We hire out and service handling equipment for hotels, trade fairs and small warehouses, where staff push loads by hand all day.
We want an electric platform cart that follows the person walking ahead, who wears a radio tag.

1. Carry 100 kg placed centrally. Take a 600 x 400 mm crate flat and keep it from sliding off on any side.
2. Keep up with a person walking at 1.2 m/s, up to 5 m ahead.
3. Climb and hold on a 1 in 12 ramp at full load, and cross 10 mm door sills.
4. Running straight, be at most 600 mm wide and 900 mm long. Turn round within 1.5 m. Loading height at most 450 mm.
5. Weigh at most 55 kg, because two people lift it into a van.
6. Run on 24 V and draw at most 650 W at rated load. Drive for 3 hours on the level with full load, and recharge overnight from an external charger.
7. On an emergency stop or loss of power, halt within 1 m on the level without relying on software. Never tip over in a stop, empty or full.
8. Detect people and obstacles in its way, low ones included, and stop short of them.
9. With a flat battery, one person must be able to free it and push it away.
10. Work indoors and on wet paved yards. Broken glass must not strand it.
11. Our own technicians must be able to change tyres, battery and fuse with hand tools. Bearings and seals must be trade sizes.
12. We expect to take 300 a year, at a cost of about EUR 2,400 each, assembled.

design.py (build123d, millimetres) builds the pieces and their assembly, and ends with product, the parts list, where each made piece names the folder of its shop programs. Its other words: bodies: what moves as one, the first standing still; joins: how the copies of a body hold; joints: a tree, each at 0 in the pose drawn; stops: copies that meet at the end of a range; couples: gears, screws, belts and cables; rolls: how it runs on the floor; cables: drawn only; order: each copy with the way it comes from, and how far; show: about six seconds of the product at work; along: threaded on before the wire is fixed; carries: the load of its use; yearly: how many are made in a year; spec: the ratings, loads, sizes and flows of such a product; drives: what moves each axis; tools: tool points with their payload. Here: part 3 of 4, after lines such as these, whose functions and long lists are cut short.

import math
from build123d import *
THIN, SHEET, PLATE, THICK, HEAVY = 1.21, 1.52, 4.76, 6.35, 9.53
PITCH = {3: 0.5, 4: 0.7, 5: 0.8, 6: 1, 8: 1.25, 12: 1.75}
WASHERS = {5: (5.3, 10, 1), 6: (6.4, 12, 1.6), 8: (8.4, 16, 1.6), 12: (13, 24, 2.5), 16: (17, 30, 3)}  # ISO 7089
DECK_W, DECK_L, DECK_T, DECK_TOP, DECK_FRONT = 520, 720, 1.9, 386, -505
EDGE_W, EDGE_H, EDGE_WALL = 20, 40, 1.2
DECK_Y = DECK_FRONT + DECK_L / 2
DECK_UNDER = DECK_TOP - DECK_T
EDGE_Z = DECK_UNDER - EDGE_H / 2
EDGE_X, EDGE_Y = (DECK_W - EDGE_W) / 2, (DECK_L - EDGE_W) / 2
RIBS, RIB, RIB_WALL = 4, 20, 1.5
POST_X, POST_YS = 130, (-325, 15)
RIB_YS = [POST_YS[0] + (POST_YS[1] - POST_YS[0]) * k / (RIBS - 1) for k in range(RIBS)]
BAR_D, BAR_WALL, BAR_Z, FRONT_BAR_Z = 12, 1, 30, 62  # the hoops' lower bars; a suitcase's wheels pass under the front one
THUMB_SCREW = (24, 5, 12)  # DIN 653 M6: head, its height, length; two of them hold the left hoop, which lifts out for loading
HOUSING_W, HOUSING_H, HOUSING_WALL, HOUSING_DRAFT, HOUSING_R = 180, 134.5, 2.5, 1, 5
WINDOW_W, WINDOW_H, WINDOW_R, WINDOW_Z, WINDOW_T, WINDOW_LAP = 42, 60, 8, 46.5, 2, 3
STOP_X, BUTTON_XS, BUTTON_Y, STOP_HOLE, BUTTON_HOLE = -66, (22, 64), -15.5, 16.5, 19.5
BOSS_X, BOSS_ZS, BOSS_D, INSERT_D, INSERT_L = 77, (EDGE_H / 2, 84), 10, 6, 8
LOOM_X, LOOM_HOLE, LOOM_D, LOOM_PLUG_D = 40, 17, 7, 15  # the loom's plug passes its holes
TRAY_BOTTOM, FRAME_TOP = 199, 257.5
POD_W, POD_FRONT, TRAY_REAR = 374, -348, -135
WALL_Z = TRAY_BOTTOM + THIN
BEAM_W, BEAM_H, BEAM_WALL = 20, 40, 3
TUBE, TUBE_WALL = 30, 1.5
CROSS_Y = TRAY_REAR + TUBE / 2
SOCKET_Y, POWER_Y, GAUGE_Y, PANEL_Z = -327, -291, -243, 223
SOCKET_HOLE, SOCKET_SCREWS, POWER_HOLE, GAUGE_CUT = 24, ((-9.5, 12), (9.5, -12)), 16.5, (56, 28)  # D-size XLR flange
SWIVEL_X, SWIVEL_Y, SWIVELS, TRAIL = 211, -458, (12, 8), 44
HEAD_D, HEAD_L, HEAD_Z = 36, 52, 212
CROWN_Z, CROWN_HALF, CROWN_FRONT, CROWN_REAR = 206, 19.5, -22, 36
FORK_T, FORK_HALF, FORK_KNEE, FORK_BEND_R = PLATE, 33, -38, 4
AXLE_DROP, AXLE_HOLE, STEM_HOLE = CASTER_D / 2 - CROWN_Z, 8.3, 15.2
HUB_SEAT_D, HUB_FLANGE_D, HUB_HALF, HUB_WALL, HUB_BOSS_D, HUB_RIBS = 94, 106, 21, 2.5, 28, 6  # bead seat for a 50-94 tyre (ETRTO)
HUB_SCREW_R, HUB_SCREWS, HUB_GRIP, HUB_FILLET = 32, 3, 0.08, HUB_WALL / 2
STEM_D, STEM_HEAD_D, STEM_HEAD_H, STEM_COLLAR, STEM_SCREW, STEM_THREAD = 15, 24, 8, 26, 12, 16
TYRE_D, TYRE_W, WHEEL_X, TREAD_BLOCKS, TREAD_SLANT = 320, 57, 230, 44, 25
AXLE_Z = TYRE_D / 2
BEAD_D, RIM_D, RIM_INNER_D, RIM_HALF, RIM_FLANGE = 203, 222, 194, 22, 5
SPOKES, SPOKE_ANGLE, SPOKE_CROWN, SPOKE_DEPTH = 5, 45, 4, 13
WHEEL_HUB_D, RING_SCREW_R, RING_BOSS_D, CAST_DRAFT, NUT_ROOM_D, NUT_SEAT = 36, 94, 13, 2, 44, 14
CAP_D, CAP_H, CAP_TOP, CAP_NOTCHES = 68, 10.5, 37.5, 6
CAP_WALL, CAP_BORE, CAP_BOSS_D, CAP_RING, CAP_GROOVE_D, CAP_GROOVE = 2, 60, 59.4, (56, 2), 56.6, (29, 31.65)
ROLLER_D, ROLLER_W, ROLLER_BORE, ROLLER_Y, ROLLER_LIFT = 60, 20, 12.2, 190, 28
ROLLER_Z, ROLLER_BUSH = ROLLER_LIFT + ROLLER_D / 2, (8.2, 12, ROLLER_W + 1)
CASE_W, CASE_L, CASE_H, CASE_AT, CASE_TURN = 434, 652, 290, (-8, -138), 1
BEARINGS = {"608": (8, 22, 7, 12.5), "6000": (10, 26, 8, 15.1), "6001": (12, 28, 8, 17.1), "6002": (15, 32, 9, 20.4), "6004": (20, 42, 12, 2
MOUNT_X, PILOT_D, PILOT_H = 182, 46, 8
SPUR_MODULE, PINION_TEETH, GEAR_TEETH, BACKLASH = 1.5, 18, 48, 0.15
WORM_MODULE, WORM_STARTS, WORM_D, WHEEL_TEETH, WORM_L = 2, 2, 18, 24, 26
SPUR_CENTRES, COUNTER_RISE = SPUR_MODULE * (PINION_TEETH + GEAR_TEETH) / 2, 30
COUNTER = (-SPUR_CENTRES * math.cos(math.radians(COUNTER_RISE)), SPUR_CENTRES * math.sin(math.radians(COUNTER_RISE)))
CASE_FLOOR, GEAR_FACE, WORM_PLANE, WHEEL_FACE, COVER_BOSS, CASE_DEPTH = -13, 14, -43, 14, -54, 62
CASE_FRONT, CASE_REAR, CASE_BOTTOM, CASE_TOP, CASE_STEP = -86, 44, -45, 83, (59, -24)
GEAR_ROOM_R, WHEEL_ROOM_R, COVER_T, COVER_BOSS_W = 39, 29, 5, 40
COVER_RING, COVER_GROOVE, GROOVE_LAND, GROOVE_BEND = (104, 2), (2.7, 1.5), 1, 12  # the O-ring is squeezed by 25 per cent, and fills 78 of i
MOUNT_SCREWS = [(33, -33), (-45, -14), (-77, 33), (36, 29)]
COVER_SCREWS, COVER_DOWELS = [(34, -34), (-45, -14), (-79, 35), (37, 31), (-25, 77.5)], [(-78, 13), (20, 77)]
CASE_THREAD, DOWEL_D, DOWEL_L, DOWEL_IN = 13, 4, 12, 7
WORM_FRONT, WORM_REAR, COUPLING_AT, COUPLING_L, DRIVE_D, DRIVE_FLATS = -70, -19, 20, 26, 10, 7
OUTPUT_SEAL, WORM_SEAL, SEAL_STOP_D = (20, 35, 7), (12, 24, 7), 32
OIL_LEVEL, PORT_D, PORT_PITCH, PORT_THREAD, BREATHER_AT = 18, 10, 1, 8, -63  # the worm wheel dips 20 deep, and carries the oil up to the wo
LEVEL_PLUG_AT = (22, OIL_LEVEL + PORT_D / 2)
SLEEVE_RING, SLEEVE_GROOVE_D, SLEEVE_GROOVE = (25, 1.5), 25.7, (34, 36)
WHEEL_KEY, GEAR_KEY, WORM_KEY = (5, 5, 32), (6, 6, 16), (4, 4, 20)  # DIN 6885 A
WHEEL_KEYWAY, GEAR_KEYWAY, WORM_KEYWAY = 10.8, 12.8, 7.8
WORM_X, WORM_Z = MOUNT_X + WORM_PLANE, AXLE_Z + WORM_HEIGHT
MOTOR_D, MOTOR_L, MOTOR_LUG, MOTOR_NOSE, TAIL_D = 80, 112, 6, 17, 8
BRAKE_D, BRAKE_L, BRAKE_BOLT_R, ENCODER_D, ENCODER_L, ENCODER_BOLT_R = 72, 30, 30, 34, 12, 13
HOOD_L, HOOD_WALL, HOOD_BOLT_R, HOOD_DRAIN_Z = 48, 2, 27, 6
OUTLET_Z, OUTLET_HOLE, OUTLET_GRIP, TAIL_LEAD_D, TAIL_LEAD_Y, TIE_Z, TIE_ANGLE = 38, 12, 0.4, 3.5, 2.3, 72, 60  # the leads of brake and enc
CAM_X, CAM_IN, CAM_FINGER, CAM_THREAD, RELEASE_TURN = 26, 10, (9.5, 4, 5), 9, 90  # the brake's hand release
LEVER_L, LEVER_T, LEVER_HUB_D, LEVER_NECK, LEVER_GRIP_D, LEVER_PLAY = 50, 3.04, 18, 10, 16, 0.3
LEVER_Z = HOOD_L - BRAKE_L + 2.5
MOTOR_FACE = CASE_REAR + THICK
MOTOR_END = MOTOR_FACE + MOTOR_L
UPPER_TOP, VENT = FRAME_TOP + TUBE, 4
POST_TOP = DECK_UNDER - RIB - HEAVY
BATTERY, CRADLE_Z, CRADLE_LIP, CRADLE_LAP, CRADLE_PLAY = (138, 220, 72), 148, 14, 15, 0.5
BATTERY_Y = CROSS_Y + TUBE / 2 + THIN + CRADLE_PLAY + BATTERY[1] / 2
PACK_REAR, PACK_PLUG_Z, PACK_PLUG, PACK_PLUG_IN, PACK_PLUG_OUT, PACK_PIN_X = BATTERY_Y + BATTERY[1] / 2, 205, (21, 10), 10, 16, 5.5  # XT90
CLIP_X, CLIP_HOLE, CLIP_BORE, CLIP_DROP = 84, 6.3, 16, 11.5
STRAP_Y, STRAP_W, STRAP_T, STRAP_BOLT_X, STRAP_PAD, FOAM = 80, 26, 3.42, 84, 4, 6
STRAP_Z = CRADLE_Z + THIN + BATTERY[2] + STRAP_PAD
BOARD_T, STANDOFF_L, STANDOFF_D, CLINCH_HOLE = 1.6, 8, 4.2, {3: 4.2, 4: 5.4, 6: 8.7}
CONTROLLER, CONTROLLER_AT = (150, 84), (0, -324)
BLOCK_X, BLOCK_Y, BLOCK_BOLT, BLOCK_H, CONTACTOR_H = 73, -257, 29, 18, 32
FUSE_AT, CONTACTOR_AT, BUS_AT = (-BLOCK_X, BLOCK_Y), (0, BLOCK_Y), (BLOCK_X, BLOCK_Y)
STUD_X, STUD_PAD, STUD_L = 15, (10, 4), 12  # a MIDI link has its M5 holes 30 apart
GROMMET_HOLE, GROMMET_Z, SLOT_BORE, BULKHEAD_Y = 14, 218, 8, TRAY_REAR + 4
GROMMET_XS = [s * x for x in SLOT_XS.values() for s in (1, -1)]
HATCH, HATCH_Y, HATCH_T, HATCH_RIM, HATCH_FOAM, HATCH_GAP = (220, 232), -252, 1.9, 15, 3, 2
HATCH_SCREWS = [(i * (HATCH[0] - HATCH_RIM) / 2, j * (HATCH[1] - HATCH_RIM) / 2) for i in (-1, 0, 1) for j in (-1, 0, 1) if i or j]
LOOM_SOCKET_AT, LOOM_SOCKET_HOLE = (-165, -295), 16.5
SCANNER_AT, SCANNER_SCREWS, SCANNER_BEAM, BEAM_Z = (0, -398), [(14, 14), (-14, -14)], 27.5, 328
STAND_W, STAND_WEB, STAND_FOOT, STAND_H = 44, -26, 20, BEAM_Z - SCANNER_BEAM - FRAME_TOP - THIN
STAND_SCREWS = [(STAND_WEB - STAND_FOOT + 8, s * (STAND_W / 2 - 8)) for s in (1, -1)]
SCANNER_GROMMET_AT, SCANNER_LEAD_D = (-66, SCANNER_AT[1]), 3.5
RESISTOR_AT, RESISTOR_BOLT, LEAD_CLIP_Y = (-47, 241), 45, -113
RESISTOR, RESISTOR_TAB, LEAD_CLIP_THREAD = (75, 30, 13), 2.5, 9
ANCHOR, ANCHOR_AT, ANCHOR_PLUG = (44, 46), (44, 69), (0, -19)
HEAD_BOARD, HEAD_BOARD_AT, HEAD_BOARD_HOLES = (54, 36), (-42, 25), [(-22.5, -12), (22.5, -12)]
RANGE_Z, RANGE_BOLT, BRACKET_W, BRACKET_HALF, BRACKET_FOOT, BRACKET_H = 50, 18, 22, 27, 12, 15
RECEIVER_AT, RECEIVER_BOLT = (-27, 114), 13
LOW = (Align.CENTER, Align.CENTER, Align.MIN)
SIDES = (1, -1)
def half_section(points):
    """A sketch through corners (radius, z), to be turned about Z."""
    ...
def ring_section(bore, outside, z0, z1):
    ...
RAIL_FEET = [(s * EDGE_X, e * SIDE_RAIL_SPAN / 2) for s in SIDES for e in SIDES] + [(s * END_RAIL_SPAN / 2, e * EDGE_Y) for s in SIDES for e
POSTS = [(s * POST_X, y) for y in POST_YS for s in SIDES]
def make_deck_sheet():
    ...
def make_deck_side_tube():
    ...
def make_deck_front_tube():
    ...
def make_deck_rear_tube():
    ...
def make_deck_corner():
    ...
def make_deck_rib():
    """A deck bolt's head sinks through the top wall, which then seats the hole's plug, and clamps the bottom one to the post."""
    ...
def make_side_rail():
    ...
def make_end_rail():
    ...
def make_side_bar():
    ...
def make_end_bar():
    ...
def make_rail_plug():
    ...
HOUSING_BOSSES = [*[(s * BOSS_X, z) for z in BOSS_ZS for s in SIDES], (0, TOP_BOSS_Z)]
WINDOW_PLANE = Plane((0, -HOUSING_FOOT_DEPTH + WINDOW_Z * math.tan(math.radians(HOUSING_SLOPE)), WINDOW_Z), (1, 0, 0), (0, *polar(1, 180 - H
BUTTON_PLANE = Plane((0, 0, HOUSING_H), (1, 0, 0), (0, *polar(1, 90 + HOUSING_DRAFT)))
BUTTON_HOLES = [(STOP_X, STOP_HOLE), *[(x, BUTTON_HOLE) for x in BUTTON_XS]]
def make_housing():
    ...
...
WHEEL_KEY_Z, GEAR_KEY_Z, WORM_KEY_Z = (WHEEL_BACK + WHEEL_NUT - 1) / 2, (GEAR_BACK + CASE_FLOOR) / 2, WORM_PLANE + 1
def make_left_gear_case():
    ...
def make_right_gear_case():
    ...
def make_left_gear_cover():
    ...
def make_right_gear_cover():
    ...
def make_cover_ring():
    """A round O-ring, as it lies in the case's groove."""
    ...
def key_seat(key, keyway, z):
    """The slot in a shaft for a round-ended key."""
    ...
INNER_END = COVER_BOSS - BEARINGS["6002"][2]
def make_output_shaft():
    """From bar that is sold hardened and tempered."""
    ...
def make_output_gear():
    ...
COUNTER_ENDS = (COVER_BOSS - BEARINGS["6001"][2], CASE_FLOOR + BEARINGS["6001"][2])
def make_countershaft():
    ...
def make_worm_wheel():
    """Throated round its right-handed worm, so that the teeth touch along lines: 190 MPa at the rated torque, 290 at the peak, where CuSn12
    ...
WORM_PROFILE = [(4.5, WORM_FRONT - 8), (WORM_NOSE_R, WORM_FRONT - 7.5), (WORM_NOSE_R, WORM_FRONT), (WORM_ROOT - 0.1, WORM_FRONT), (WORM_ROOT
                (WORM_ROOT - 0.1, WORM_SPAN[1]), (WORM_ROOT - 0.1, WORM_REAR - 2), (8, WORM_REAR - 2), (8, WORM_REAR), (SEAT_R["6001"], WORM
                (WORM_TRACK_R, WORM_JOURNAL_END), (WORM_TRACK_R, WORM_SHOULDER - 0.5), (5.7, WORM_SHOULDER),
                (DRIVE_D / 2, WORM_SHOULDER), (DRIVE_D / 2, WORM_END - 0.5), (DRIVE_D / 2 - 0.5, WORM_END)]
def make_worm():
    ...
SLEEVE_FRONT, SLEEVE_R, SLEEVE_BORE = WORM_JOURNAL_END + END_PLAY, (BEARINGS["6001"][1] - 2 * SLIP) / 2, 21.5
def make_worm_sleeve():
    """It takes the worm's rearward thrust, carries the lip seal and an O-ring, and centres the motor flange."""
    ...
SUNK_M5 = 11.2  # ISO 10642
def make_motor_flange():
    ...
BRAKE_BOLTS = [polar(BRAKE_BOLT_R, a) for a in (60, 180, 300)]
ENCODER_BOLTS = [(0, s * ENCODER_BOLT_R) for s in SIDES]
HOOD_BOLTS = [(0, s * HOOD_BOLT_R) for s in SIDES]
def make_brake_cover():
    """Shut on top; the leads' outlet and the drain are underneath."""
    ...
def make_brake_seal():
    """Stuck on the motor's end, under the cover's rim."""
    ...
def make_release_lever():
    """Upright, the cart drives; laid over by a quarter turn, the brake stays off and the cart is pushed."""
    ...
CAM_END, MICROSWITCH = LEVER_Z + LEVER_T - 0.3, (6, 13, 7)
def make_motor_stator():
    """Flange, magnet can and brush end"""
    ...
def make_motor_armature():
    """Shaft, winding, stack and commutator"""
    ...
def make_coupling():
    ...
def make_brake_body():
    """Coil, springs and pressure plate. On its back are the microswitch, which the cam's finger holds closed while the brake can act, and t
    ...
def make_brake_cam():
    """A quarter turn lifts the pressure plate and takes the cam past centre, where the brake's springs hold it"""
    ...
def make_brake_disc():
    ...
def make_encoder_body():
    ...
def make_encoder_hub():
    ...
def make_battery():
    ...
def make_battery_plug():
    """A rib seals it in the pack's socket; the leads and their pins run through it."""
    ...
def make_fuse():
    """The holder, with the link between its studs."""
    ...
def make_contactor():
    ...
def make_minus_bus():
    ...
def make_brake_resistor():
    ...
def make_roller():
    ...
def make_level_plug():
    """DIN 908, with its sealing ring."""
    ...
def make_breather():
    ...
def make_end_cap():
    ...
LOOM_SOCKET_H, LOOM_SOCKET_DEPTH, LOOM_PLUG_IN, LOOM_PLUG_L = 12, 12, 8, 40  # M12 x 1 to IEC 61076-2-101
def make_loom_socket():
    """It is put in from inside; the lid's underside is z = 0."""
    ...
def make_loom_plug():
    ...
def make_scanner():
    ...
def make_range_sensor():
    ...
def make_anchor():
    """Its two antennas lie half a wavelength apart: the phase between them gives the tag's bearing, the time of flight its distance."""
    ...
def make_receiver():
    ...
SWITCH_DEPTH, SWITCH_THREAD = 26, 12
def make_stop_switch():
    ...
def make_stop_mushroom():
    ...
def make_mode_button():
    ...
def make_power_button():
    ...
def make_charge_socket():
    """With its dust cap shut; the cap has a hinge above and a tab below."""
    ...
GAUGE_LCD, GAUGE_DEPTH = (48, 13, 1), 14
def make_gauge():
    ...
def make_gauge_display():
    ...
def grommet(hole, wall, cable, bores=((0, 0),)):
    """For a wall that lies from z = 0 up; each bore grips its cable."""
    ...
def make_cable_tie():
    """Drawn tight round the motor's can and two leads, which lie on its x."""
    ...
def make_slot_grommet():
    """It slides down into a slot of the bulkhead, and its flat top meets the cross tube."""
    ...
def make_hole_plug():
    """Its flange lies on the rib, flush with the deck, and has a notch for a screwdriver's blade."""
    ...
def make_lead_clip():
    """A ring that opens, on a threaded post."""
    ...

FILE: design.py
def make_cable_clip():
    """A ring that opens, on a split barb for a wall that lies from z = 0 up."""
    r = CLIP_HOLE / 2 - 0.1
    with BuildPart() as p:
        revolve(shaft([(6, -2.5), (6, 0), (r, 0), (r, TUBE_WALL + 0.1), (r + 0.6, TUBE_WALL + 0.1), (r - 1, 7)]), Axis.Z)
        Box(2 * CLIP_HOLE, 2.6, 7, align=LOW, mode=Mode.SUBTRACT)
        with BuildSketch(Plane.XZ):
            with Locations((0, -CLIP_DROP)):
                Circle(CLIP_BORE / 2 + 1.5)
                Circle(CLIP_BORE / 2, mode=Mode.SUBTRACT)
        extrude(amount=4, both=True)
    return p.part


def make_nut_cap():
    with BuildPart() as p:
        revolve(shaft([(12.5, 0), (12.5, 8), (10.5, 11), (10.5, 19, 7)]), Axis.Z)
        extrude(hexagon(18), 10.8, mode=Mode.SUBTRACT)
        revolve(shaft([(8.6, 0), (8.6, 13), (6.3, 16.5)]), Axis.Z, mode=Mode.SUBTRACT)
    return p.part


# ---------------------------------------------------------------- standard parts

CAP_HEADS = {3: (5.5, 2.5), 4: (7, 3), 5: (8.5, 4), 6: (10, 5), 8: (13, 6)}  # head, key
LOCKNUTS = {4: (7, 3.2, 5), 8: (13, 6.8, 9.2), 12: (18, 10.8, 14.4)}  # across flats, thread, overall


def hexagon(across_flats, z=0.0):
    with BuildSketch(Plane.XY.offset(z)) as sketch:
        RegularPolygon(across_flats / 2, 6, major_radius=False)
    return sketch.sketch


def screw(d, length, head, key, socket):
    with BuildPart() as p:
        revolve(shaft([(0.39 * d, -length), (d / 2, 0.11 * d - length), *head]), Axis.Z)
        extrude(hexagon(key, head[-1][1]), -socket, mode=Mode.SUBTRACT)
    return p.part


def cap_screw(d, length):
    head, key = CAP_HEADS[d]
    return screw(d, length, [(d / 2, 0), (head / 2, 0), (head / 2, 0.9 * d), (0.45 * head, d)], key, 0.55 * d)


def button_screw(d, length):
    return screw(d, length, [(d / 2, 0), (0.95 * d, 0), (0.95 * d, 0.08 * d), (0.86 * d, 0.22 * d), (0.38 * d, 0.55 * d)], {3: 2, 4: 2.5, 5: 3}[d], 0.33 * d)


def sunk_screw(length):
    return screw(5, length, [(5 / 2, (5 - SUNK_M5) / 2), (SUNK_M5 / 2, 0)], 3, 2)


def make_thumb_screw():
    """Its head stands out on both sides of the deck's edge tube, where fingers turn it."""
    r, height, length = THUMB_SCREW[0] / 2, THUMB_SCREW[1], THUMB_SCREW[2]
    with BuildPart() as p:
        revolve(shaft([(2.3, -length), (3, 0.7 - length), (3, 0), (r - 0.5, 0), (r, 0.5), (r, height - 0.5), (r - 0.5, height)]), Axis.Z)
    return p.part


def locknut(d):
    flats, thread, height = LOCKNUTS[d]
    with BuildPart() as p:
        extrude(hexagon(flats), thread)
        revolve(shaft([(flats / 2, 0), (0.6 * flats, 0.07 * flats), (0.6 * flats, thread - 0.07 * flats), (flats / 2, thread)]), Axis.Z, mode=Mode.INTERSECT)
        revolve(shaft([(0.47 * flats, thread), (0.4 * flats, height)]), Axis.Z)
        Cylinder(d / 2, height, align=LOW, mode=Mode.SUBTRACT)
    return p.part


def nut(d):
    flats, height = {4: (7, 3.2), 5: (8, 4.7)}[d]
    with BuildPart() as p:
        extrude(hexagon(flats), height)
        revolve(shaft([(flats / 2, 0), (0.6 * flats, 0.07 * flats), (0.6 * flats, height - 0.07 * flats), (flats / 2, height)]), Axis.Z, mode=Mode.INTERSECT)
        Cylinder(d / 2, height, align=LOW, mode=Mode.SUBTRACT)
    return p.part


def panel_nut(d):
    with BuildPart() as p:
        extrude(hexagon(d + 3), 3)
        Cylinder(d / 2, 3, align=LOW, mode=Mode.SUBTRACT)
    return p.part


def clinch_nut(d):
    body, height = {3: (6.3, 1.5), 4: (7.9, 2), 6: (11, 4)}[d]
    with BuildPart() as p:
        revolve(half_section([(d / 2, -0.9), (CLINCH_HOLE[d] / 2, -0.9), (CLINCH_HOLE[d] / 2, 0), (body / 2, 0), (body / 2, height), (d / 2, height)]), Axis.Z)
    return p.part


def heat_insert():
    with BuildPart() as p:
        revolve(ring_section(5, INSERT_D, -INSERT_L, 0), Axis.Z)
    return p.part


def inner_ring(name):
    bore, _, width, ring = BEARINGS[name]
    return spacer(bore, ring, width)


def outer_ring(name):
    """With the balls and shields."""
    _, outside, width, ring = BEARINGS[name]
    land = outside / 2 - (ring - BEARINGS[name][0]) / 2
    with BuildPart() as p:
        revolve(half_section([(ring / 2 + 0.05, 0.3), (land, 0.3), (land, 0), (outside / 2, 0), (outside / 2, width), (land, width), (land, width - 0.3), (ring / 2 + 0.05, width - 0.3)]), Axis.Z)
    return p.part


def lip_seal(bore, outside, width):
    with BuildPart() as p:
        revolve(half_section([(bore / 2, width - 2), (bore / 2 + 1, width), (outside / 2, width), (outside / 2, 0), (outside / 2 - 1.5, 0), (outside / 2 - 1.5, width - 1.5),
                              (bore / 2 + 2, width - 1.5), (bore / 2 + 2, 1.5), (bore / 2, 1.5)]), Axis.Z)
    return p.part


def o_ring(bore, cord):
    with BuildPart() as p:
        Torus((bore + cord) / 2, cord / 2)
    return p.part


def parallel_key(key, keyway, z):
    with BuildPart() as p:
        extrude(key_seat(key, keyway, z), key[1])
    return p.part


def dowel():
    with BuildPart() as p:
        Cylinder(DOWEL_D / 2, DOWEL_L, align=LOW)
        chamfer(p.edges().filter_by(GeomType.CIRCLE), 0.4)
    return p.part


# ---------------------------------------------------------------- where things stand; of two, the first is the cart's left


def frame(origin, x, z):
    return Plane(origin, x, z).location


FLIP, QUARTER = Rot(180, 0, 0), Rot(0, 0, 90)
REAR_RAILS = [frame((s * (MOUNT_X - TUBE / 2), REAR_RAIL_FRONT, UPPER_TOP - TUBE / 2), (1, 0, 0), (0, 1, 0)) for s in SIDES]
FORKS = [Location((s * SWIVEL_X, SWIVEL_Y, CROWN_Z), (0, 0, a)) for s, a in zip(SIDES, SWIVELS)]
CASTERS = [f * Location((0, TRAIL, AXLE_DROP), (0, 90, 0)) for f in FORKS]
HUB_HALVES = [c * Rot(0, a, 0) for c in CASTERS for a in (0, 180)]
STEM_BEARINGS = [f * Pos(0, 0, STEM_SEAT + z) for f in FORKS for z in (0, HEAD_L - BEARINGS["6002"][2])]
GEARBOXES = [frame((s * MOUNT_X, 0, AXLE_Z), (0, s, 0), (s, 0, 0)) for s in SIDES]
OUTPUTS = [g * Rot(0, 0, SPOKE_ANGLE) for g in GEARBOXES]
WHEELS = [o * Pos(0, 0, WHEEL_X - MOUNT_X) for o in OUTPUTS]
COUNTERS = [g * Pos(s * COUNTER[0], COUNTER[1]) * Rot(0, 0, 90 - s * (90 + COUNTER_RISE)) for s, g in zip(SIDES, GEARBOXES)]
WORMS = [frame((s * WORM_X, 0, WORM_Z), (0, 0, 1), (0, 1, 0)) for s in SIDES]
MOTORS = [w * Pos(0, 0, MOTOR_FACE) for w in WORMS]
BRAKES = [w * Pos(0, 0, MOTOR_END) for w in WORMS]
CAMS = [b * Pos(CAM_X, 0, BRAKE_L) for b in BRAKES]
OUTLETS = [b * Location((HOOD_WALL + OUTLET_Z * HUB_LEAN - MOTOR_D / 2 + 0.2, 0, OUTLET_Z), (0, -90, 0)) for b in BRAKES]
TIES = [m * Location((0, 0, TIE_Z), (0, 0, -s * TIE_ANGLE)) for s, m in zip(SIDES, MOTORS)]
HOUSING = Pos(0, DECK_FRONT - SHEET, DECK_UNDER - EDGE_H)
BACK = frame((0, DECK_FRONT, DECK_UNDER - EDGE_H), (1, 0, 0), (0, -1, 0))
BUTTONS = [HOUSING * BUTTON_PLANE.location * Pos(x, BUTTON_Y) for x, _ in BUTTON_HOLES]
RANGE = BACK * Pos(0, RANGE_Z, SHEET + BRACKET_H)
SOCKET, POWER, GAUGE = (frame((POD_W / 2, y, PANEL_Z), (0, 1, 0), (1, 0, 0)) for y in (SOCKET_Y, POWER_Y, GAUGE_Y))
BOARD_Z, LID_TOP = TRAY_BOTTOM + STANDOFF_L, FRAME_TOP + THIN
SCANNER = Pos(*SCANNER_AT, LID_TOP + STAND_H)
ROLLERS = [g * Pos(s * ROLLER_Y, ROLLER_Z - AXLE_Z, THICK + WASHERS[8][2] + ROLLER_BUSH[2] / 2) for s, g in zip(SIDES, GEARBOXES)]
RESISTORS = [g * Pos(s * RESISTOR_AT[0], RESISTOR_AT[1] - AXLE_Z) * FLIP for s, g in zip(SIDES, GEARBOXES)]
STUDS = [Pos(x + s * STUD_X, y, WALL_Z + height + STUD_PAD[1]) for (x, y), height in ((FUSE_AT, BLOCK_H), (CONTACTOR_AT, CONTACTOR_H), (BUS_AT, BLOCK_H)) for s in SIDES]
SUITCASE = Location((*CASE_AT, DECK_TOP), (0, 0, CASE_TURN))


def on_gearboxes(places, z):
    return [g * Pos(s * x, y, z) for s, g in zip(SIDES, GEARBOXES) for x, y in places]


def on(frames, places, z=0.0):
    return [f * Pos(x, y, z) for f in frames for x, y in places]


def along(frames, *heights):
    return [f * Pos(0, 0, z) for f in frames for z in heights]


def at(places, z):
    return [Pos(x, y, z) for x, y in places]

def each(places, piece, turn=Location()):
    return [place * turn * piece for place in places]


if __name__ == "__main__":
    inner, outer = ({name: ring(name) for name in BEARINGS} for ring in (inner_ring, outer_ring))
    standoff = spacer(3, STANDOFF_D, STANDOFF_L)
    deck_corners = [Location((s * (DECK_W / 2 - EDGE_W), DECK_Y + e * (DECK_L / 2 - EDGE_W), EDGE_Z), (0, 0, 90 * k)) for k, (s, e) in enumerate(((1, 1), (-1, 1), (-1, -1), (1, -1)))]
    rail_feet = [(x, DECK_Y + y) for x, y in RAIL_FEET]
    fork_faces = [c * Rot(0, a, 0) * Pos(0, 0, FORK_HALF) for c in CASTERS for a in (0, 180)]
    assembly = Compound(children=[
        Pos(0, SWIVEL_Y, FRAME_TOP - BEAM_H / 2) * make_caster_beam(),  # Caster beam-1
        *each(at([(s * SWIVEL_X, SWIVEL_Y) for s in SIDES], HEAD_Z), make_head_tube()),  # Head tube
        *each(at([(s * POST_X, TRAY_REAR - FRAME_RAIL_L / 2) for s in SIDES], FRAME_TOP - TUBE / 2), make_frame_rail(), QUARTER),  # Frame rail
        *each(at(FLOOR_SCREWS, WALL_Z), make_floor_boss()),  # Floor boss
        *each([Pos(0, CROSS_Y, FRAME_TOP - TUBE / 2), Pos(0, AXLE_TUBE_Y, UPPER_TOP - TUBE / 2)], make_cross_tube()),  # Cross tube
        *each(REAR_RAILS, make_rear_rail()),  # Rear rail
        *each(along(REAR_RAILS, -SHEET), make_tube_cap()),  # Tube cap
        *each([frame((x, 0, AXLE_Z), (0, 1, 0), (1, 0, 0)) for x in (MOUNT_X, -MOUNT_X - THICK)], make_motor_plate()),  # Motor plate
        *each(at(POSTS[:2], FRAME_TOP), make_front_post()),  # Front post
        *each(at(POSTS[2:], UPPER_TOP), make_rear_post()),  # Rear post
        *each(at(POSTS, POST_TOP), make_post_cap()),  # Post cap
        Pos(0, 0, WALL_Z) * make_nose_wall(),  # Nose wall-1
        Pos(0, 0, WALL_Z) * make_left_wall(),  # Left wall-1
        Pos(0, 0, WALL_Z) * make_right_wall(),  # Right wall-1
        Pos(0, 0, TRAY_BOTTOM) * make_floor(),  # Floor-1
        *each(at(FLOOR_STANDOFFS, TRAY_BOTTOM), standoff),  # Floor standoff
        *each(at(FLOOR_NUTS, TRAY_BOTTOM), clinch_nut(4), FLIP),  # Floor nut
        Pos(0, 0, CRADLE_Z) * make_battery_cradle(),  # Battery cradle-1
        *each(at([(s * STRAP_BOLT_X, STRAP_Y) for s in SIDES], STRAP_Z - THIN), clinch_nut(6), FLIP),  # Cradle nut
        Pos(0, 0, FRAME_TOP) * make_lid(),  # Lid-1
        *each(at(LID_NUTS, FRAME_TOP), clinch_nut(4), FLIP),  # Lid nut
        Pos(0, HATCH_Y, LID_TOP + HATCH_GAP) * make_hatch(),  # Hatch-1
        Pos(0, HATCH_Y, LID_TOP + HATCH_GAP) * make_hatch_seal(),  # Hatch seal-1
        *each(on([Pos(0, HATCH_Y, LID_TOP + HATCH_GAP)], HATCH_SCREWS, HATCH_T), button_screw(4, 10)),  # Hatch screw
        *each(at(FLOOR_SCREWS, TRAY_BOTTOM), button_screw(5, 8), FLIP),  # Floor screw
        *each(at([(s * CLIP_X, AXLE_TUBE_Y) for s in SIDES], FRAME_TOP) + [Pos(LOOM_SOCKET_AT[0], RIB_YS[0], DECK_UNDER - RIB)], make_cable_clip()),  # Cable clip

        *each(ROLLERS, make_roller()),  # Roller
        *each(along(ROLLERS, -ROLLER_BUSH[2] / 2), make_roller_bush()),  # Roller bush
        *each(along(ROLLERS, -ROLLER_BUSH[2] / 2 - WASHERS[8][2], ROLLER_BUSH[2] / 2), spacer(*WASHERS[8])),  # Roller washer
        *each(along(ROLLERS, ROLLER_BUSH[2] / 2 + WASHERS[8][2]), cap_screw(8, 45)),  # Roller bolt
        *each(on_gearboxes([(ROLLER_Y, ROLLER_Z - AXLE_Z)], 0), locknut(8), FLIP),  # Roller nut

        *each(FORKS, make_fork()),  # Fork
        *each(FORKS, make_stem()),  # Stem
        *each(FORKS, make_stem_collar()),  # Stem collar
        *each(STEM_BEARINGS, inner["6002"]),  # Stem bearing inner
        *each(STEM_BEARINGS, outer["6002"]),  # Stem bearing outer
        *each(along(FORKS, STEM_SEAT + BEARINGS["6002"][2]), make_stem_spacer()),  # Stem spacer
        *each(along(FORKS, STEM_TOP), spacer(*WASHERS[STEM_SCREW])),  # Stem shim
        *each(along(FORKS, STEM_NUT), locknut(STEM_SCREW)),  # Stem nut
        *each(along(FORKS, STEM_NUT), make_nut_cap()),  # Nut cap
        *each(CASTERS, make_caster_tyre()),  # Caster tyre
        *each(HUB_HALVES, make_caster_hub()),  # Caster hub
        *each(on(CASTERS, HUB_BOLTS, HUB_WALL), cap_screw(4, 12)),  # Hub screw
        *each(on(CASTERS, HUB_BOLTS, -HUB_WALL), locknut(4), FLIP),  # Hub nut
        *each(along(HUB_HALVES, HUB_SPACER[2] / 2), inner["608"]),  # Hub bearing inner
        *each(along(HUB_HALVES, HUB_SPACER[2] / 2), outer["608"]),  # Hub bearing outer
        *each(along(CASTERS, -HUB_SPACER[2] / 2), make_hub_spacer()),  # Hub spacer
        *each(along(HUB_HALVES, HUB_HALF), make_axle_spacer()),  # Axle spacer
        *each(fork_faces, spacer(*WASHERS[8])),  # Axle washer
        *each(along(fork_faces[1::2], WASHERS[8][2]), cap_screw(8, 80)),  # Axle bolt
        *each(along(fork_faces[::2], WASHERS[8][2]), locknut(8)),  # Axle nut

        GEARBOXES[0] * make_left_gear_case(),  # Left gear case-1
        GEARBOXES[1] * make_right_gear_case(),  # Right gear case-1
        GEARBOXES[0] * make_left_gear_cover(),  # Left gear cover-1
        GEARBOXES[1] * make_right_gear_cover(),  # Right gear cover-1
        *each([g * Location((0, 0, COVER_FACE + COVER_GROOVE[1] / 2), (0, a, 0)) for g, a in zip(GEARBOXES, (0, 180))], make_cover_ring()),  # Cover ring
        *each(on_gearboxes(COVER_DOWELS, DOWEL_IN - CASE_DEPTH - DOWEL_L), dowel()),  # Dowel
        *each(on_gearboxes(COVER_SCREWS, COVER_FACE - COVER_T), cap_screw(5, 16), FLIP),  # Cover screw
        *each(on_gearboxes(MOUNT_SCREWS, THICK), cap_screw(6, 16)),  # Mount screw
        *each(on_gearboxes([LEVEL_PLUG_AT], COVER_FACE - COVER_T), make_level_plug(), FLIP),  # Level plug
        *each(on_gearboxes([(BREATHER_AT, CASE_TOP)], WORM_PLANE), make_breather(), Rot(-90, 0, 0)),  # Breather
        *each(along(WORMS, CASE_FRONT), make_end_cap()),  # End cap
        *each(OUTPUTS, make_output_shaft()),  # Output shaft
        *each(OUTPUTS, make_output_gear()),  # Output gear
        *each(OUTPUTS, parallel_key(GEAR_KEY, GEAR_KEYWAY, GEAR_KEY_Z)),  # Gear key
        *each(along(OUTPUTS, CASE_FLOOR), inner["6004"]),  # Main bearing inner
        *each(along(OUTPUTS, CASE_FLOOR), outer["6004"]),  # Main bearing outer
        *each(along(OUTPUTS, INNER_END), inner["6002"]),  # Tail bearing inner
        *each(along(OUTPUTS, INNER_END), outer["6002"]),  # Tail bearing outer
        *each(along(OUTPUTS, PILOT_H - OUTPUT_SEAL[2]), lip_seal(*OUTPUT_SEAL)),  # Output seal
        *each(COUNTERS, make_countershaft()),  # Countershaft
        *each(COUNTERS, make_worm_wheel()),  # Worm wheel
        *each(COUNTERS, parallel_key(WORM_KEY, WORM_KEYWAY, WORM_KEY_Z)),  # Worm wheel key
        *each(along(COUNTERS, CASE_FLOOR, COUNTER_ENDS[0]), inner["6001"]),  # Counter bearing inner
        *each(along(COUNTERS, CASE_FLOOR, COUNTER_ENDS[0]), outer["6001"]),  # Counter bearing outer
        *each(WORMS, make_worm()),  # Worm
        *each(along(WORMS, WORM_PROFILE[0][1]), inner["6000"]),  # Nose bearing inner
        *each(along(WORMS, WORM_PROFILE[0][1]), outer["6000"]),  # Nose bearing outer
        *each(along(WORMS, WORM_REAR), inner["6001"]),  # Worm bearing inner
        *each(along(WORMS, WORM_REAR), outer["6001"]),  # Worm bearing outer
        *each(WORMS, make_worm_sleeve()),  # Worm sleeve
        *each(along(WORMS, sum(SLEEVE_GROOVE) / 2), o_ring(*SLEEVE_RING)),  # Sleeve ring
        *each(along(WORMS, SLEEVE_FRONT + 1), lip_seal(*WORM_SEAL)),  # Worm seal
        *each(along(WORMS, COUPLING_AT), make_coupling()),  # Coupling
        *each(along(WORMS, CASE_REAR), make_motor_flange()),  # Motor flange
        *each(on(MOTORS, FLANGE_SCREWS), sunk_screw(16)),  # Flange screw
        *each(MOTORS, make_motor_stator()),  # Motor stator
        *each(MOTORS, make_motor_armature()),  # Motor armature
        *each(on(MOTORS, FLANGE_BOLTS, MOTOR_LUG), cap_screw(5, 12)),  # Motor screw
        *each(BRAKES, make_brake_body()),  # Brake body
        *each(along(BRAKES, 1), make_brake_disc()),  # Brake disc
        *each(CAMS, make_brake_cam()),  # Brake cam
        *each(on(BRAKES, BRAKE_BOLTS, BRAKE_L), cap_screw(4, 35)),  # Brake screw
        *each(along(BRAKES, BRAKE_L), make_encoder_body()),  # Encoder body
        *each(along(BRAKES, BRAKE_L + 0.5), make_encoder_hub()),  # Encoder hub
        *each(on(BRAKES, ENCODER_BOLTS, BRAKE_L + ENCODER_L), cap_screw(3, 16)),  # Encoder screw
        *each(BRAKES, make_brake_cover()),  # Brake cover
        *each(on(BRAKES, HOOD_BOLTS, BRAKE_L + HOOD_WALL), cap_screw(4, 8)),  # Brake cover screw
        *each(BRAKES, make_brake_seal()),  # Brake seal
        *each(along(CAMS, HOOD_L - HOOD_WALL - BRAKE_L), grommet(GROMMET_HOLE, HOOD_WALL, DRIVE_D)),  # Cam grommet
        *each(OUTLETS, grommet(OUTLET_HOLE + OUTLET_GRIP, HOOD_WALL, TAIL_LEAD_D, [(0, s * TAIL_LEAD_Y) for s in SIDES])),  # Outlet grommet
        *each(TIES, make_cable_tie()),  # Cable tie
        *each(along(CAMS, LEVER_Z), make_release_lever()),  # Release lever
        *each(along(CAMS, LEVER_Z + LEVER_T), spacer(*WASHERS[5])),  # Lever washer
        *each(along(CAMS, LEVER_Z + LEVER_T + WASHERS[5][2]), button_screw(5, 8)),  # Lever screw

        *each(WHEELS, make_drive_wheel()),  # Drive wheel
        *each(WHEELS, make_drive_tyre()),  # Drive tyre
        *each(along(WHEELS, -RIM_HALF), make_rim_ring()),  # Rim ring
        *each(on(WHEELS, RING_SCREWS, -RIM_HALF), button_screw(5, 14), FLIP),  # Ring screw
        *each(along(OUTPUTS, WHEEL_SHOULDER), spacer(*WASHERS[16])),  # Thrust washer
        *each(OUTPUTS, parallel_key(WHEEL_KEY, WHEEL_KEYWAY, WHEEL_KEY_Z)),  # Wheel key
        *each(along(WHEELS, NUT_SEAT), spacer(*WASHERS[12])),  # Wheel washer
        *each(along(WHEELS, NUT_SEAT + WASHERS[12][2]), locknut(12)),  # Wheel nut
        *each(along(WHEELS, sum(CAP_GROOVE) / 2), o_ring(*CAP_RING)),  # Cap ring
        *each(along(WHEELS, CAP_TOP - CAP_H), make_hub_cap()),  # Hub cap

        Pos(0, BATTERY_Y, CRADLE_Z + THIN) * make_battery(),  # Battery-1
        frame((0, PACK_REAR, PACK_PLUG_Z), (1, 0, 0), (0, 1, 0)) * make_battery_plug(),  # Battery plug-1
        Pos(0, STRAP_Y, STRAP_Z) * make_battery_strap(),  # Battery strap-1
        Pos(0, STRAP_Y, STRAP_Z) * make_strap_pad(),  # Strap pad-1
        *each(at([(s * STRAP_BOLT_X, STRAP_Y) for s in SIDES], STRAP_Z + STRAP_T), cap_screw(6, 10)),  # Strap screw
        Pos(*CONTROLLER_AT, BOARD_Z) * make_controller_board(),  # Controller board-1
        *each(at(DRIVERS, BOARD_Z), make_driver_board()),  # Driver board
        *each(at(FLOOR_STANDOFFS, BOARD_Z + BOARD_T) + on([BACK], COVER_STANDOFFS, STANDOFF_L + BOARD_T), cap_screw(3, 6)),  # Board screw
        Pos(*FUSE_AT, WALL_Z) * make_fuse(),  # Fuse-1
        Pos(*CONTACTOR_AT, WALL_Z) * make_contactor(),  # Contactor-1
        Pos(*BUS_AT, WALL_Z) * make_minus_bus(),  # Minus bus-1
        *each(at(FLOOR_NUTS, WALL_Z + 4), cap_screw(4, 8)),  # Block screw
        *each(STUDS, spacer(*WASHERS[5])),  # Stud washer
        *each(along(STUDS, WASHERS[5][2]), nut(5)),  # Stud nut
        *each(RESISTORS, make_brake_resistor()),  # Brake resistor
        *each(on(RESISTORS, RESISTOR_HOLES, RESISTOR_TAB), nut(4)),  # Resistor nut
        *each(on_gearboxes(PLATE_SCREWS[2:], 0), make_lead_clip(), FLIP),  # Lead clip
        *each(on_gearboxes(PLATE_SCREWS, THICK), button_screw(4, 14)),  # Plate screw
        SOCKET * make_charge_socket(),  # Charge socket-1
        *each(on([SOCKET], SOCKET_SCREWS, 2.5), button_screw(3, 8)),  # Socket screw
        POWER * make_power_button(),  # Power button-1
        *each([POWER * Pos(0, 0, -SHEET), BUTTONS[0] * Pos(0, 0, -HOUSING_WALL)], panel_nut(16), FLIP),  # Switch nut
        GAUGE * make_gauge(),  # Battery gauge-1
        GAUGE * Pos(0, 2, GAUGE_LCD[2]) * make_gauge_display(),  # Gauge display-1
        *each([frame((x, BULKHEAD_Y, GROMMET_Z), (1, 0, 0), (0, -1, 0)) for x in GROMMET_XS], make_slot_grommet()),  # Slot grommet
        Pos(*LOOM_SOCKET_AT, FRAME_TOP) * make_loom_socket(),  # Loom socket-1
        Pos(*LOOM_SOCKET_AT, LID_TOP) * panel_nut(16),  # Loom nut-1
        Pos(*LOOM_SOCKET_AT, FRAME_TOP + LOOM_SOCKET_H) * make_loom_plug(),  # Loom plug-1
        Pos(*SCANNER_GROMMET_AT, FRAME_TOP) * grommet(GROMMET_HOLE, THIN, SCANNER_LEAD_D),  # Scanner grommet-1
        Pos(*SCANNER_AT, LID_TOP) * make_scanner_stand(),  # Scanner stand-1
        *each(on([Pos(*SCANNER_AT, LID_TOP)], STAND_SCREWS, SHEET), cap_screw(4, 8)),  # Stand screw
        SCANNER * make_scanner(),  # Scanner-1
        *each(on([SCANNER], SCANNER_SCREWS, -SHEET), cap_screw(3, 6), FLIP),  # Scanner screw

        Pos(0, DECK_Y, DECK_UNDER) * make_deck_sheet(),  # Deck sheet-1
        *each(at([(s * EDGE_X, DECK_Y) for s in SIDES], EDGE_Z), make_deck_side_tube(), QUARTER),  # Deck side tube
        Pos(0, DECK_Y - EDGE_Y, EDGE_Z) * make_deck_front_tube(),  # Deck front tube-1
        Pos(0, DECK_Y + EDGE_Y, EDGE_Z) * make_deck_rear_tube(),  # Deck rear tube-1
        *each(deck_corners, make_deck_corner()),  # Deck corner
        *each(at([(0, y) for y in RIB_YS], DECK_UNDER - RIB / 2), make_deck_rib()),  # Deck rib
        *each(at(POSTS, DECK_UNDER - RIB + RIB_WALL), cap_screw(8, 12)),  # Deck bolt
        *each(at(POSTS, DECK_TOP), make_hole_plug()),  # Hole plug
        *each(at([(s * EDGE_X, DECK_Y) for s in SIDES], DECK_TOP), make_side_rail(), QUARTER),  # Side rail
        *each(at([(0, DECK_Y + s * EDGE_Y) for s in SIDES], DECK_TOP), make_end_rail()),  # End rail
        *each(at([(s * EDGE_X, DECK_Y) for s in SIDES], DECK_TOP + BAR_Z), make_side_bar(), QUARTER),  # Side bar
        *each([Pos(0, DECK_Y + EDGE_Y, DECK_TOP + BAR_Z), Pos(0, DECK_Y - EDGE_Y, DECK_TOP + FRONT_BAR_Z)], make_end_bar()),  # End bar
        *each(at(rail_feet, DECK_TOP), make_rail_plug()),  # Rail plug
        *each(at(rail_feet[2:], DECK_UNDER - EDGE_H), spacer(*WASHERS[6]), FLIP),  # Rail washer
        *each(at(rail_feet[2:], DECK_UNDER - EDGE_H - WASHERS[6][2]), cap_screw(6, 12), FLIP),  # Rail screw
        *each(at(rail_feet[:2], DECK_UNDER - EDGE_H), make_thumb_screw(), FLIP),  # Thumb screw

        HOUSING * make_housing(),  # Housing-1
        HOUSING * WINDOW_PLANE.location * Pos(0, 0, -HOUSING_WALL - WINDOW_T) * make_window(),  # Window-1
        *each(on([BACK], HOUSING_BOSSES, SHEET), heat_insert(), FLIP),  # Housing insert
        BUTTONS[0] * make_stop_switch(),  # Stop switch-1
        BUTTONS[0] * make_stop_mushroom(),  # Stop mushroom-1
        *each(BUTTONS[1:], make_mode_button()),  # Mode button
        *each(along(BUTTONS[1:], -HOUSING_WALL), panel_nut(19), FLIP),  # Button nut
        BACK * make_back_cover(),  # Back cover-1
        BACK * Pos(0, 0, SHEET) * make_housing_seal(),  # Housing seal-1
        *each(on([BACK], COVER_STANDOFFS), standoff),  # Cover standoff
        BACK * Pos(0, RANGE_Z, SHEET) * make_sensor_bracket(),  # Sensor bracket-1
        RANGE * make_range_sensor(),  # Range sensor-1
        *each(on([RANGE], RANGE_HOLES, -SHEET), clinch_nut(3), FLIP),  # Bracket nut
        *each(on([RANGE], RANGE_HOLES, 3), cap_screw(3, 8)),  # Sensor screw
        BACK * Pos(*RECEIVER_AT, STANDOFF_L) * make_receiver(),  # Receiver-1
        BACK * Pos(*ANCHOR_AT, STANDOFF_L) * make_anchor(),  # Anchor-1
        BACK * Pos(*HEAD_BOARD_AT, STANDOFF_L) * make_head_board(),  # Head board-1
        *each(on([BACK], HOUSING_BOSSES[:2], -EDGE_WALL), button_screw(5, 10), FLIP),  # Housing screw
        *each(on([BACK], HOUSING_BOSSES[2:]), button_screw(5, 8), FLIP),  # Back cover screw
        BACK * Pos(LOOM_X, EDGE_H / 2, -EDGE_W) * grommet(LOOM_HOLE, EDGE_W + SHEET, LOOM_D),  # Loom sleeve-1

        SUITCASE * make_suitcase(),  # Suitcase-1
        SUITCASE * make_suitcase_frame(),  # Suitcase frame-1
        *each(along([SUITCASE * w * Rot(a, 0, 0) for w in CASE_WHEELS for a in (0, 180)], 7.5), make_suitcase_wheel()),  # Suitcase wheel
    ])


# ---------------------------------------------------------------- the product


def copies(piece, first, last=None):
    """copies("Pin", 3) names the third; copies("Pin", 1, 4) the first four."""
    return [f"{piece}-{k}" for k in range(first, (last or first) + 1)]


def of_side(k, piece, count=1):
    return copies(piece, k * count + 1, (k + 1) * count)

def made(material, finish, *names, **more):
    return {name: {"folder": name.lower().replace(" ", "_"), "material": material, "finish": finish, **more} for name in names}


def bought(what, *names, **more):
    return {name: {"bought": what, **more} for name in names}


def thread(d, start, end, male=False, pitch=None):
    return {"male": male, "d": d, "pitch": pitch or PITCH[d], "from": list(start), "to": list(end)}


def tapped(d, places, z0, z1):
    return [thread(d, (x, y, z0), (x, y, z1)) for x, y in places]


def switch_thread(d):
    return [thread(d, (0, 0, 0), (0, 0, -SWITCH_THREAD), True, 1)]


def stud_threads(height):
    return [thread(5, (s * STUD_X, 0, height + STUD_PAD[1]), (s * STUD_X, 0, height + STUD_PAD[1] + STUD_L), True) for s in SIDES]


port_thread = [thread(PORT_D, (0, 0, 0), (0, 0, -PORT_THREAD), True, PORT_PITCH)]
S235, DC01, ALUMINIUM, GEAR_STEEL = "mild steel S235", "steel DC01", "aluminium 6061-T6", "case-hardening steel 16MnCr5"
PAINT, BLACK, RUBBER, RED = "#2b2d31 paint", "#1b1c1e plastic", "black rubber", "#c0282a plastic"
MOTOR = "permanent-magnet DC motor 24 V 250 W, 4000 rpm, 13 A, 80 mm, IP54"
BRAKE = "spring-applied brake 24 V 6.7 W, 0.8 N m, with latching hand release and its microswitch"
ENCODER = "incremental encoder 5 V 0.2 W, 256 lines, open-collector outputs, 8 mm hub"
STOP = "emergency stop button 16 mm, latching, with two normally closed contacts, 30 V 3 A, IP65"
GAUGE_NAME, LOAD = "battery gauge with green display 24 V 0.2 W, snap-in", "28 inch suitcase"

pieces = {
    **made("structural steel S355", PAINT, "Caster beam", "Fork", "Motor plate"),  # the fork's tight bends take the cold-forming grade, S355MC to EN 10149-2
    **made("alloy steel 42CrMo4", "zinc steel", "Stem", threads=[thread(STEM_SCREW, (0, 0, STEM_END), (0, 0, STEM_TOP + 1.2), True)]),
    **made(S235, "#c0282a paint", "Release lever"),
    **made(S235, PAINT, "Head tube", "Frame rail", "Floor boss", "Cross tube", "Rear rail", "Front post", "Rear post", "Post cap", "Battery strap",
           "Deck sheet", "Deck side tube", "Deck front tube", "Deck rear tube", "Deck rib", "Side rail", "End rail", "Side bar", "End bar", "Rail plug"),
    **made(DC01, PAINT, "Nose wall", "Left wall", "Right wall", "Floor", "Battery cradle", "Lid", "Tube cap", "Deck corner", "Back cover", "Sensor bracket", "Scanner stand"),
    **made("free-cutting steel 11SMnPb30", "zinc steel", "Stem spacer", "Hub spacer", "Axle spacer", "Roller bush"),
    **made("free-cutting steel 11SMnPb30", "blackened steel", "Stem collar"),
    **made(ALUMINIUM, "black paint", "Left gear case", "Right gear case", "Left gear cover", "Right gear cover", "Motor flange"),
    **made(ALUMINIUM, "aluminium", "Worm sleeve"),
    **made("aluminium 5052-H32", "black paint", "Rim ring"), **made("aluminium 5052-H32", PAINT, "Hatch"),
    **made("aluminium A356", "aluminium", "Drive wheel", inside="black paint"),
    **made("alloy steel 42CrMo4", "blackened steel", "Output shaft"),
    **made(GEAR_STEEL, "steel", "Output gear", "Countershaft", "Worm"),
    **made("foam", "black foam", "Strap pad"),
    **made("PA6-GF30", BLACK, "Caster hub"),
    **made("ABS", "#2b2d31 plastic", "Housing", "Brake cover"),
    **made("PP", RED, "Hub cap"),
    **made("acrylic", "#0e1012 plastic", "Window"),  # black to the eye, clear to infrared
    **made("FR4", "green plastic", "Controller board", "Driver board", "Head board"),

    **bought(MOTOR, "Motor stator", finish="black paint", material="steel", grams=1350, threads=tapped(4, BRAKE_BOLTS, MOTOR_L, MOTOR_L - 8)),
    **bought(MOTOR, "Motor armature", finish="copper", material="steel", grams=950),
    **bought(BRAKE, "Brake body", finish="zinc steel", material="steel", grams=420, threads=tapped(3, ENCODER_BOLTS, BRAKE_L, BRAKE_L - 8) + tapped(4, HOOD_BOLTS, BRAKE_L, BRAKE_L - 8)),
    **bought(BRAKE, "Brake disc", finish="blackened steel", material="steel", grams=40),
    **bought(BRAKE, "Brake cam", finish="zinc steel", material="steel", threads=tapped(5, [(0, 0)], CAM_END, CAM_END - CAM_THREAD)),
    **bought(ENCODER, "Encoder body", finish=BLACK, material="PC", grams=14),
    **bought(ENCODER, "Encoder hub", finish="aluminium", material="aluminium", grams=5),
    **bought("shaft coupling 20 x 26 with rubber insert, for 10 mm shafts with two flats", "Coupling", finish="blackened steel", material="steel", grams=35),
    **bought("throated worm wheel CuSn12, module 2, 24 teeth, for a two-start worm of 18 mm; bore 12 with keyway", "Worm wheel", finish="bronze", material="phosphor bronze"),
    **bought("screw plug DIN 908 M10 x 1 with sealing ring", "Level plug", finish="zinc steel", material="steel", grams=7, threads=port_thread),
    **bought("gearbox breather valve M10 x 1 with sealing ring", "Breather", finish="brass", material="brass", grams=12, threads=port_thread),
    **bought("bore end cap 20 x 4 NBR", "End cap", finish=RUBBER, material="rubber NBR", grams=3),
    **bought("plain-bore wheel 60 x 20, PA6, bore 12, 150 kg", "Roller", finish=BLACK, material="PA6", grams=45),
    **bought("foam-filled tyre 12 1/2 x 2 1/4 (57-203)", "Drive tyre", finish=RUBBER, material="rubber", grams=900),
    **bought("foam-filled ribbed tyre 200 x 50 (50-94)", "Caster tyre", finish=RUBBER, material="rubber", grams=400),
    **bought("lithium-ion battery pack 7S8P 25.2 V 20 Ah, 60 A, with protection board and thermistor, in a sealed IP65 case", "Battery", finish=BLACK, material="ABS", grams=3100),
    **bought("keyed XT90 plug, 90 A, overmoulded in rubber with a sealing rib", "Battery plug", finish=RUBBER, material="rubber", grams=15),
    **bought("MIDI fuse 40 A 32 V in its holder", "Fuse", finish=BLACK, material="PA6", grams=40, threads=stud_threads(BLOCK_H)),
    **bought("contactor 80 A, coil 24 V 3 W", "Contactor", finish=BLACK, material="PA6", grams=130, threads=stud_threads(CONTACTOR_H)),
    **bought("two-stud bus bar 100 A", "Minus bus", finish=BLACK, material="PA6", grams=40, threads=stud_threads(BLOCK_H)),
    **bought("braking resistor 4.7 ohm, 60 W on a heat sink, in a sealed aluminium case", "Brake resistor", finish="aluminium", material="aluminium", grams=65),
    **bought("M12 panel socket with lead, 17 poles, 30 V 1.5 A", "Loom socket", finish="nickel", material="brass", grams=20,
             threads=[thread(16, (0, 0, 0), (0, 0, LOOM_SOCKET_H), True, 1), thread(12, (0, 0, LOOM_SOCKET_H), (0, 0, LOOM_SOCKET_H - LOOM_PLUG_IN - 1), pitch=1)]),
    **bought("M12 plug moulded on its lead, 17 poles, 30 V 1.5 A", "Loom plug", finish=BLACK, material="PA6", grams=14, threads=[thread(12, (0, 0, 0), (0, 0, -LOOM_PLUG_IN), True, 1)]),
    **bought("360 degree laser scanner, 12 m, 5 V 1 W", "Scanner", finish=BLACK, material="PC", grams=47, threads=tapped(3, SCANNER_SCREWS, 0, 7)),
    **bought("infrared laser range sensor, 8 m, 5 V 0.35 W", "Range sensor", finish=BLACK, material="PC", grams=6),
    **bought("ultra-wideband angle-of-arrival module with two antennas, varnished, 5 V 1 W", "Anchor", finish="green plastic", material="FR4", grams=12),
    **bought("433 MHz remote receiver module 5 V 0.05 W", "Receiver", finish=BLACK, material="ABS", grams=6),
    **bought(STOP, "Stop switch", finish="stainless steel", material="stainless steel", grams=22, threads=switch_thread(16)),
    **bought(STOP, "Stop mushroom", finish=RED, material="PC", grams=6),
    **bought("metal push button 19 mm with ring lamp, 3 V 5 mA, IP65", "Mode button", finish="stainless steel", material="stainless steel", grams=18, threads=switch_thread(19)),
    **bought("latching power switch 16 mm with red lamp, 30 V 3 A", "Power button", finish="#e8483c plastic", material="aluminium", grams=12, threads=switch_thread(16)),
    **bought("panel nut M16 x 1", "Switch nut", "Loom nut", finish="nickel", material="brass", grams=3, threads=[thread(16, (0, 0, 0), (0, 0, 3), pitch=1)]),
    **bought("panel nut M19 x 1", "Button nut", finish="nickel", material="brass", grams=3, threads=[thread(19, (0, 0, 0), (0, 0, 3), pitch=1)]),
    **bought("three-pin XLR charge socket 30 V 8 A with dust cap", "Charge socket", finish=BLACK, material="PA6", grams=22),
    **bought(GAUGE_NAME, "Battery gauge", finish=BLACK, material="ABS", grams=18),
    **bought(GAUGE_NAME, "Gauge display", finish="#22d060 plastic", material="PC", grams=2),
    **bought("slit rubber grommet 3.5 x 14", "Scanner grommet", finish=RUBBER, material="rubber", grams=1),
    **bought("rubber grommet 10 x 14, greased", "Cam grommet", finish=RUBBER, material="rubber", grams=1),
    **bought("two-hole rubber grommet for 3.5 mm leads, in a 12 mm hole", "Outlet grommet", finish=RUBBER, material="rubber", grams=1),
    **bought("cable tie 4.8 x 300", "Cable tie", finish=BLACK, material="PA6", grams=2),
    **bought("O-ring {} x {} NBR".format(*COVER_RING), "Cover ring", finish=RUBBER, material="rubber NBR", grams=1.3),
    **bought("slit D-shaped rubber grommet 8 x 14, for a slot", "Slot grommet", finish=RUBBER, material="rubber", grams=1.5),
    **bought("slit rubber sleeve grommet 7 x 17 x 25", "Loom sleeve", finish=RUBBER, material="rubber", grams=5),
    **bought("flanged rubber plug for a 14 mm hole", "Hole plug", finish=RUBBER, material="rubber", grams=1),
    **bought("push-in cable clip, 16 mm, for a 6.3 mm hole", "Cable clip", finish=BLACK, material="PA6", grams=1.2),
    **bought("plastic cap for an M12 nut", "Nut cap", finish=BLACK, material="HDPE", grams=3),
    **bought("self-adhesive EPDM foam strip 15 x 3", "Hatch seal", finish="black foam", material="foam"),
    **bought("self-adhesive EPDM foam strip 5 x 2", "Housing seal", "Brake seal", finish="black foam", material="foam"),
    **bought("knurled thumb screw DIN 653 M6 x 12", "Thumb screw", finish="zinc steel", material="steel", grams=20, threads=[thread(6, (0, 0, 0), (0, 0, -THUMB_SCREW[2]), True)]),
    **bought("cable clip, 8 mm, on an M4 post", "Lead clip", finish=BLACK, material="PA6", grams=1.5, threads=tapped(4, [(0, 0)], 0, LEAD_CLIP_THREAD)),
    **bought("shaft seal 20 x 35 x 7 NBR", "Output seal", finish=RUBBER, material="rubber NBR", grams=9),
    **bought("shaft seal 12 x 24 x 7 NBR", "Worm seal", finish=RUBBER, material="rubber NBR", grams=5),
    **{name: {"bought": "parallel key DIN 6885 A {} x {} x {}".format(*key), "finish": "steel", "material": "steel"}
       for name, key in (("Wheel key", WHEEL_KEY), ("Gear key", GEAR_KEY), ("Worm wheel key", WORM_KEY))},
    **{f"{use} bearing {ring}": {"bought": f"BEARING {size}"} for ring in ("inner", "outer")
       for use, size in (("Stem", 6002), ("Hub", 608), ("Main", 6004), ("Tail", 6002), ("Counter", 6001), ("Nose", 6000), ("Worm", 6001))},
    **bought("ISO4762 M3x6", "Board screw", "Scanner screw"), **bought("ISO4762 M3x8", "Sensor screw"), **bought("ISO4762 M3x16", "Encoder screw"),
    **bought("ISO4762 M4x8", "Brake cover screw", "Block screw", "Stand screw"), **bought("ISO4762 M4x12", "Hub screw"), **bought("ISO4762 M4x35", "Brake screw"),
    **bought("ISO4762 M5x12", "Motor screw"), **bought("ISO4762 M5x16", "Cover screw"), **bought("ISO10642 M5x16", "Flange screw"),
    **bought("ISO4762 M6x10", "Strap screw"), **bought("ISO4762 M6x12", "Rail screw", finish="zinc steel"), **bought("ISO4762 M6x16", "Mount screw"),
    **bought("ISO4762 M8x12", "Deck bolt"), **bought("ISO4762 M8x45", "Roller bolt", finish="zinc steel"), **bought("ISO4762 M8x80", "Axle bolt", finish="zinc steel"),
    **bought("ISO7380 M4x10", "Hatch screw"), **bought("ISO7380 M4x14", "Plate screw", finish="zinc steel"), **bought("ISO4032 M4", "Resistor nut"), **bought("ISO4032 M5", "Stud nut"),
    **bought("ISO7380 M3x8", "Socket screw", finish="blackened steel"), **bought("ORING 25x1.5", "Sleeve ring"), **bought("ORING 56x2", "Cap ring"),
    **bought("ISO7380 M5x8", "Back cover screw", "Floor screw", "Lever screw"), **bought("ISO7380 M5x14", "Ring screw"), **bought("ISO7380 M5x10", "Housing screw"),
    **bought("ISO10511 M4", "Hub nut"), **bought("ISO7040 M8", "Axle nut", "Roller nut"), **bought("ISO7040 M12", "Stem nut", "Wheel nut"),
    **bought("ISO7089 M5", "Stud washer", "Lever washer"), **bought("ISO7089 M6", "Rail washer"), **bought("ISO7089 M8", "Axle washer", "Roller washer"),
    **bought("ISO7089 M12", "Wheel washer", "Stem shim"), **bought("ISO7089 M16", "Thrust washer"),
    **bought("CLINCH M3", "Bracket nut"), **bought("CLINCH M4", "Floor nut", "Lid nut"), **bought("CLINCH M6", "Cradle nut"), **bought("STANDOFF M3x8", "Floor standoff", "Cover standoff"),
    **bought("INSERT M5x8", "Housing insert"), **bought("ISO2338 4x12", "Dowel"),

    **bought(LOAD, "Suitcase", finish="#303033 plastic", material="PC", grams=3800, prop=True),
    **bought(LOAD, "Suitcase frame", finish="aluminium", material="aluminium", grams=700, prop=True),
    **bought(LOAD, "Suitcase wheel", finish="#66655c plastic", material="PA6", grams=30, prop=True),
}

HANDS = ("left", "right")
CASES, COVERS = (["Left gear case-1", "Right gear case-1"], ["Left gear cover-1", "Right gear cover-1"])
RAILS = [f"{name}-{k}" for name, k in [("Side rail", 1)] * 2 + [("Side rail", 2)] * 2 + [("End rail", 1), ("End rail", 2)] * 2]


def side(k, *names):
    """The copies on one side, of pieces given as a name or as (name, count)."""
    return [copy for name in names for copy in (of_side(k, *name) if isinstance(name, tuple) else of_side(k, name))]


def point(place):
    return [round(v, 3) for v in place.position]


def way(place, z=1):
    """The direction of a frame's z."""
    return [round(v * z, 6) for v in place.z_axis.direction]


def joined(how, piece, others):
    return [[piece, other, how] for other in others]


def paired(how, firsts, seconds):
    return [[a, b, how] for a, b in zip(firsts, seconds, strict=True)]


bodies, joints, couples = {"chassis": ["Caster beam-1"]}, [], []
for k, hand in enumerate(HANDS):
    bodies |= {
        f"{hand} wheel": side(k, "Output shaft", "Output gear", "Gear key", "Main bearing inner", "Tail bearing inner", "Drive wheel", "Drive tyre", "Rim ring", ("Ring screw", SPOKES),
                              "Thrust washer", "Wheel key", "Wheel washer", "Wheel nut", "Cap ring", "Hub cap"),
        f"{hand} countershaft": side(k, "Countershaft", "Worm wheel", "Worm wheel key", ("Counter bearing inner", 2)),
        f"{hand} rotor": side(k, "Worm", "Nose bearing inner", "Worm bearing inner", "Coupling", "Motor armature", "Brake disc", "Encoder hub"),
        f"{hand} fork": side(k, "Fork", "Stem", "Stem collar", ("Stem bearing inner", 2), "Stem spacer", "Stem shim", "Stem nut", "Nut cap", ("Hub bearing inner", 2), "Hub spacer", ("Axle spacer", 2),
                             ("Axle washer", 2), "Axle bolt", "Axle nut"),
        f"{hand} caster": side(k, "Caster tyre", ("Caster hub", 2), ("Hub screw", HUB_SCREWS), ("Hub nut", HUB_SCREWS), ("Hub bearing outer", 2)),
        f"{hand} roller": side(k, "Roller"),
        f"{hand} lever": side(k, "Brake cam", "Release lever", "Lever washer", "Lever screw"),
    }
    joints += [
        {"name": f"{hand} drive", "type": "hinge", "on": "chassis", "moves": f"{hand} wheel", "at": point(WHEELS[k]), "axis": [1, 0, 0]},
        {"name": f"{hand} countershaft", "type": "hinge", "on": "chassis", "moves": f"{hand} countershaft", "at": point(COUNTERS[k]), "axis": [1, 0, 0]},
        {"name": f"{hand} rotor", "type": "hinge", "on": "chassis", "moves": f"{hand} rotor", "at": point(WORMS[k]), "axis": [0, 1, 0]},
        {"name": f"{hand} swivel", "type": "hinge", "on": "chassis", "moves": f"{hand} fork", "at": point(STEM_BEARINGS[2 * k]), "axis": [0, 0, 1]},
        {"name": f"{hand} caster", "type": "hinge", "on": f"{hand} fork", "moves": f"{hand} caster", "at": point(CASTERS[k]), "axis": way(CASTERS[k])},
        {"name": f"{hand} roller", "type": "hinge", "on": "chassis", "moves": f"{hand} roller", "at": point(ROLLERS[k]), "axis": [1, 0, 0]},
        {"name": f"{hand} release", "type": "hinge", "on": "chassis", "moves": f"{hand} lever", "at": point(CAMS[k]), "axis": [0, 1, 0], "range": [0, RELEASE_TURN],
         "holds_by": side(k, "Brake cam", "Brake body")},
    ]
    couples += [
        {"follows": f"{hand} countershaft", "drive": f"{hand} drive", "ratio": -GEAR_TEETH / PINION_TEETH, "between": side(k, "Countershaft", "Output gear")},
        {"follows": f"{hand} rotor", "drive": f"{hand} countershaft", "ratio": WHEEL_TEETH / WORM_STARTS, "between": side(k, "Worm", "Worm wheel")},
    ]

stops = [{"joint": f"{hand} release", "at": end, "between": side(k, "Brake cam", "Brake body")} for k, hand in enumerate(HANDS) for end in (0, RELEASE_TURN)]
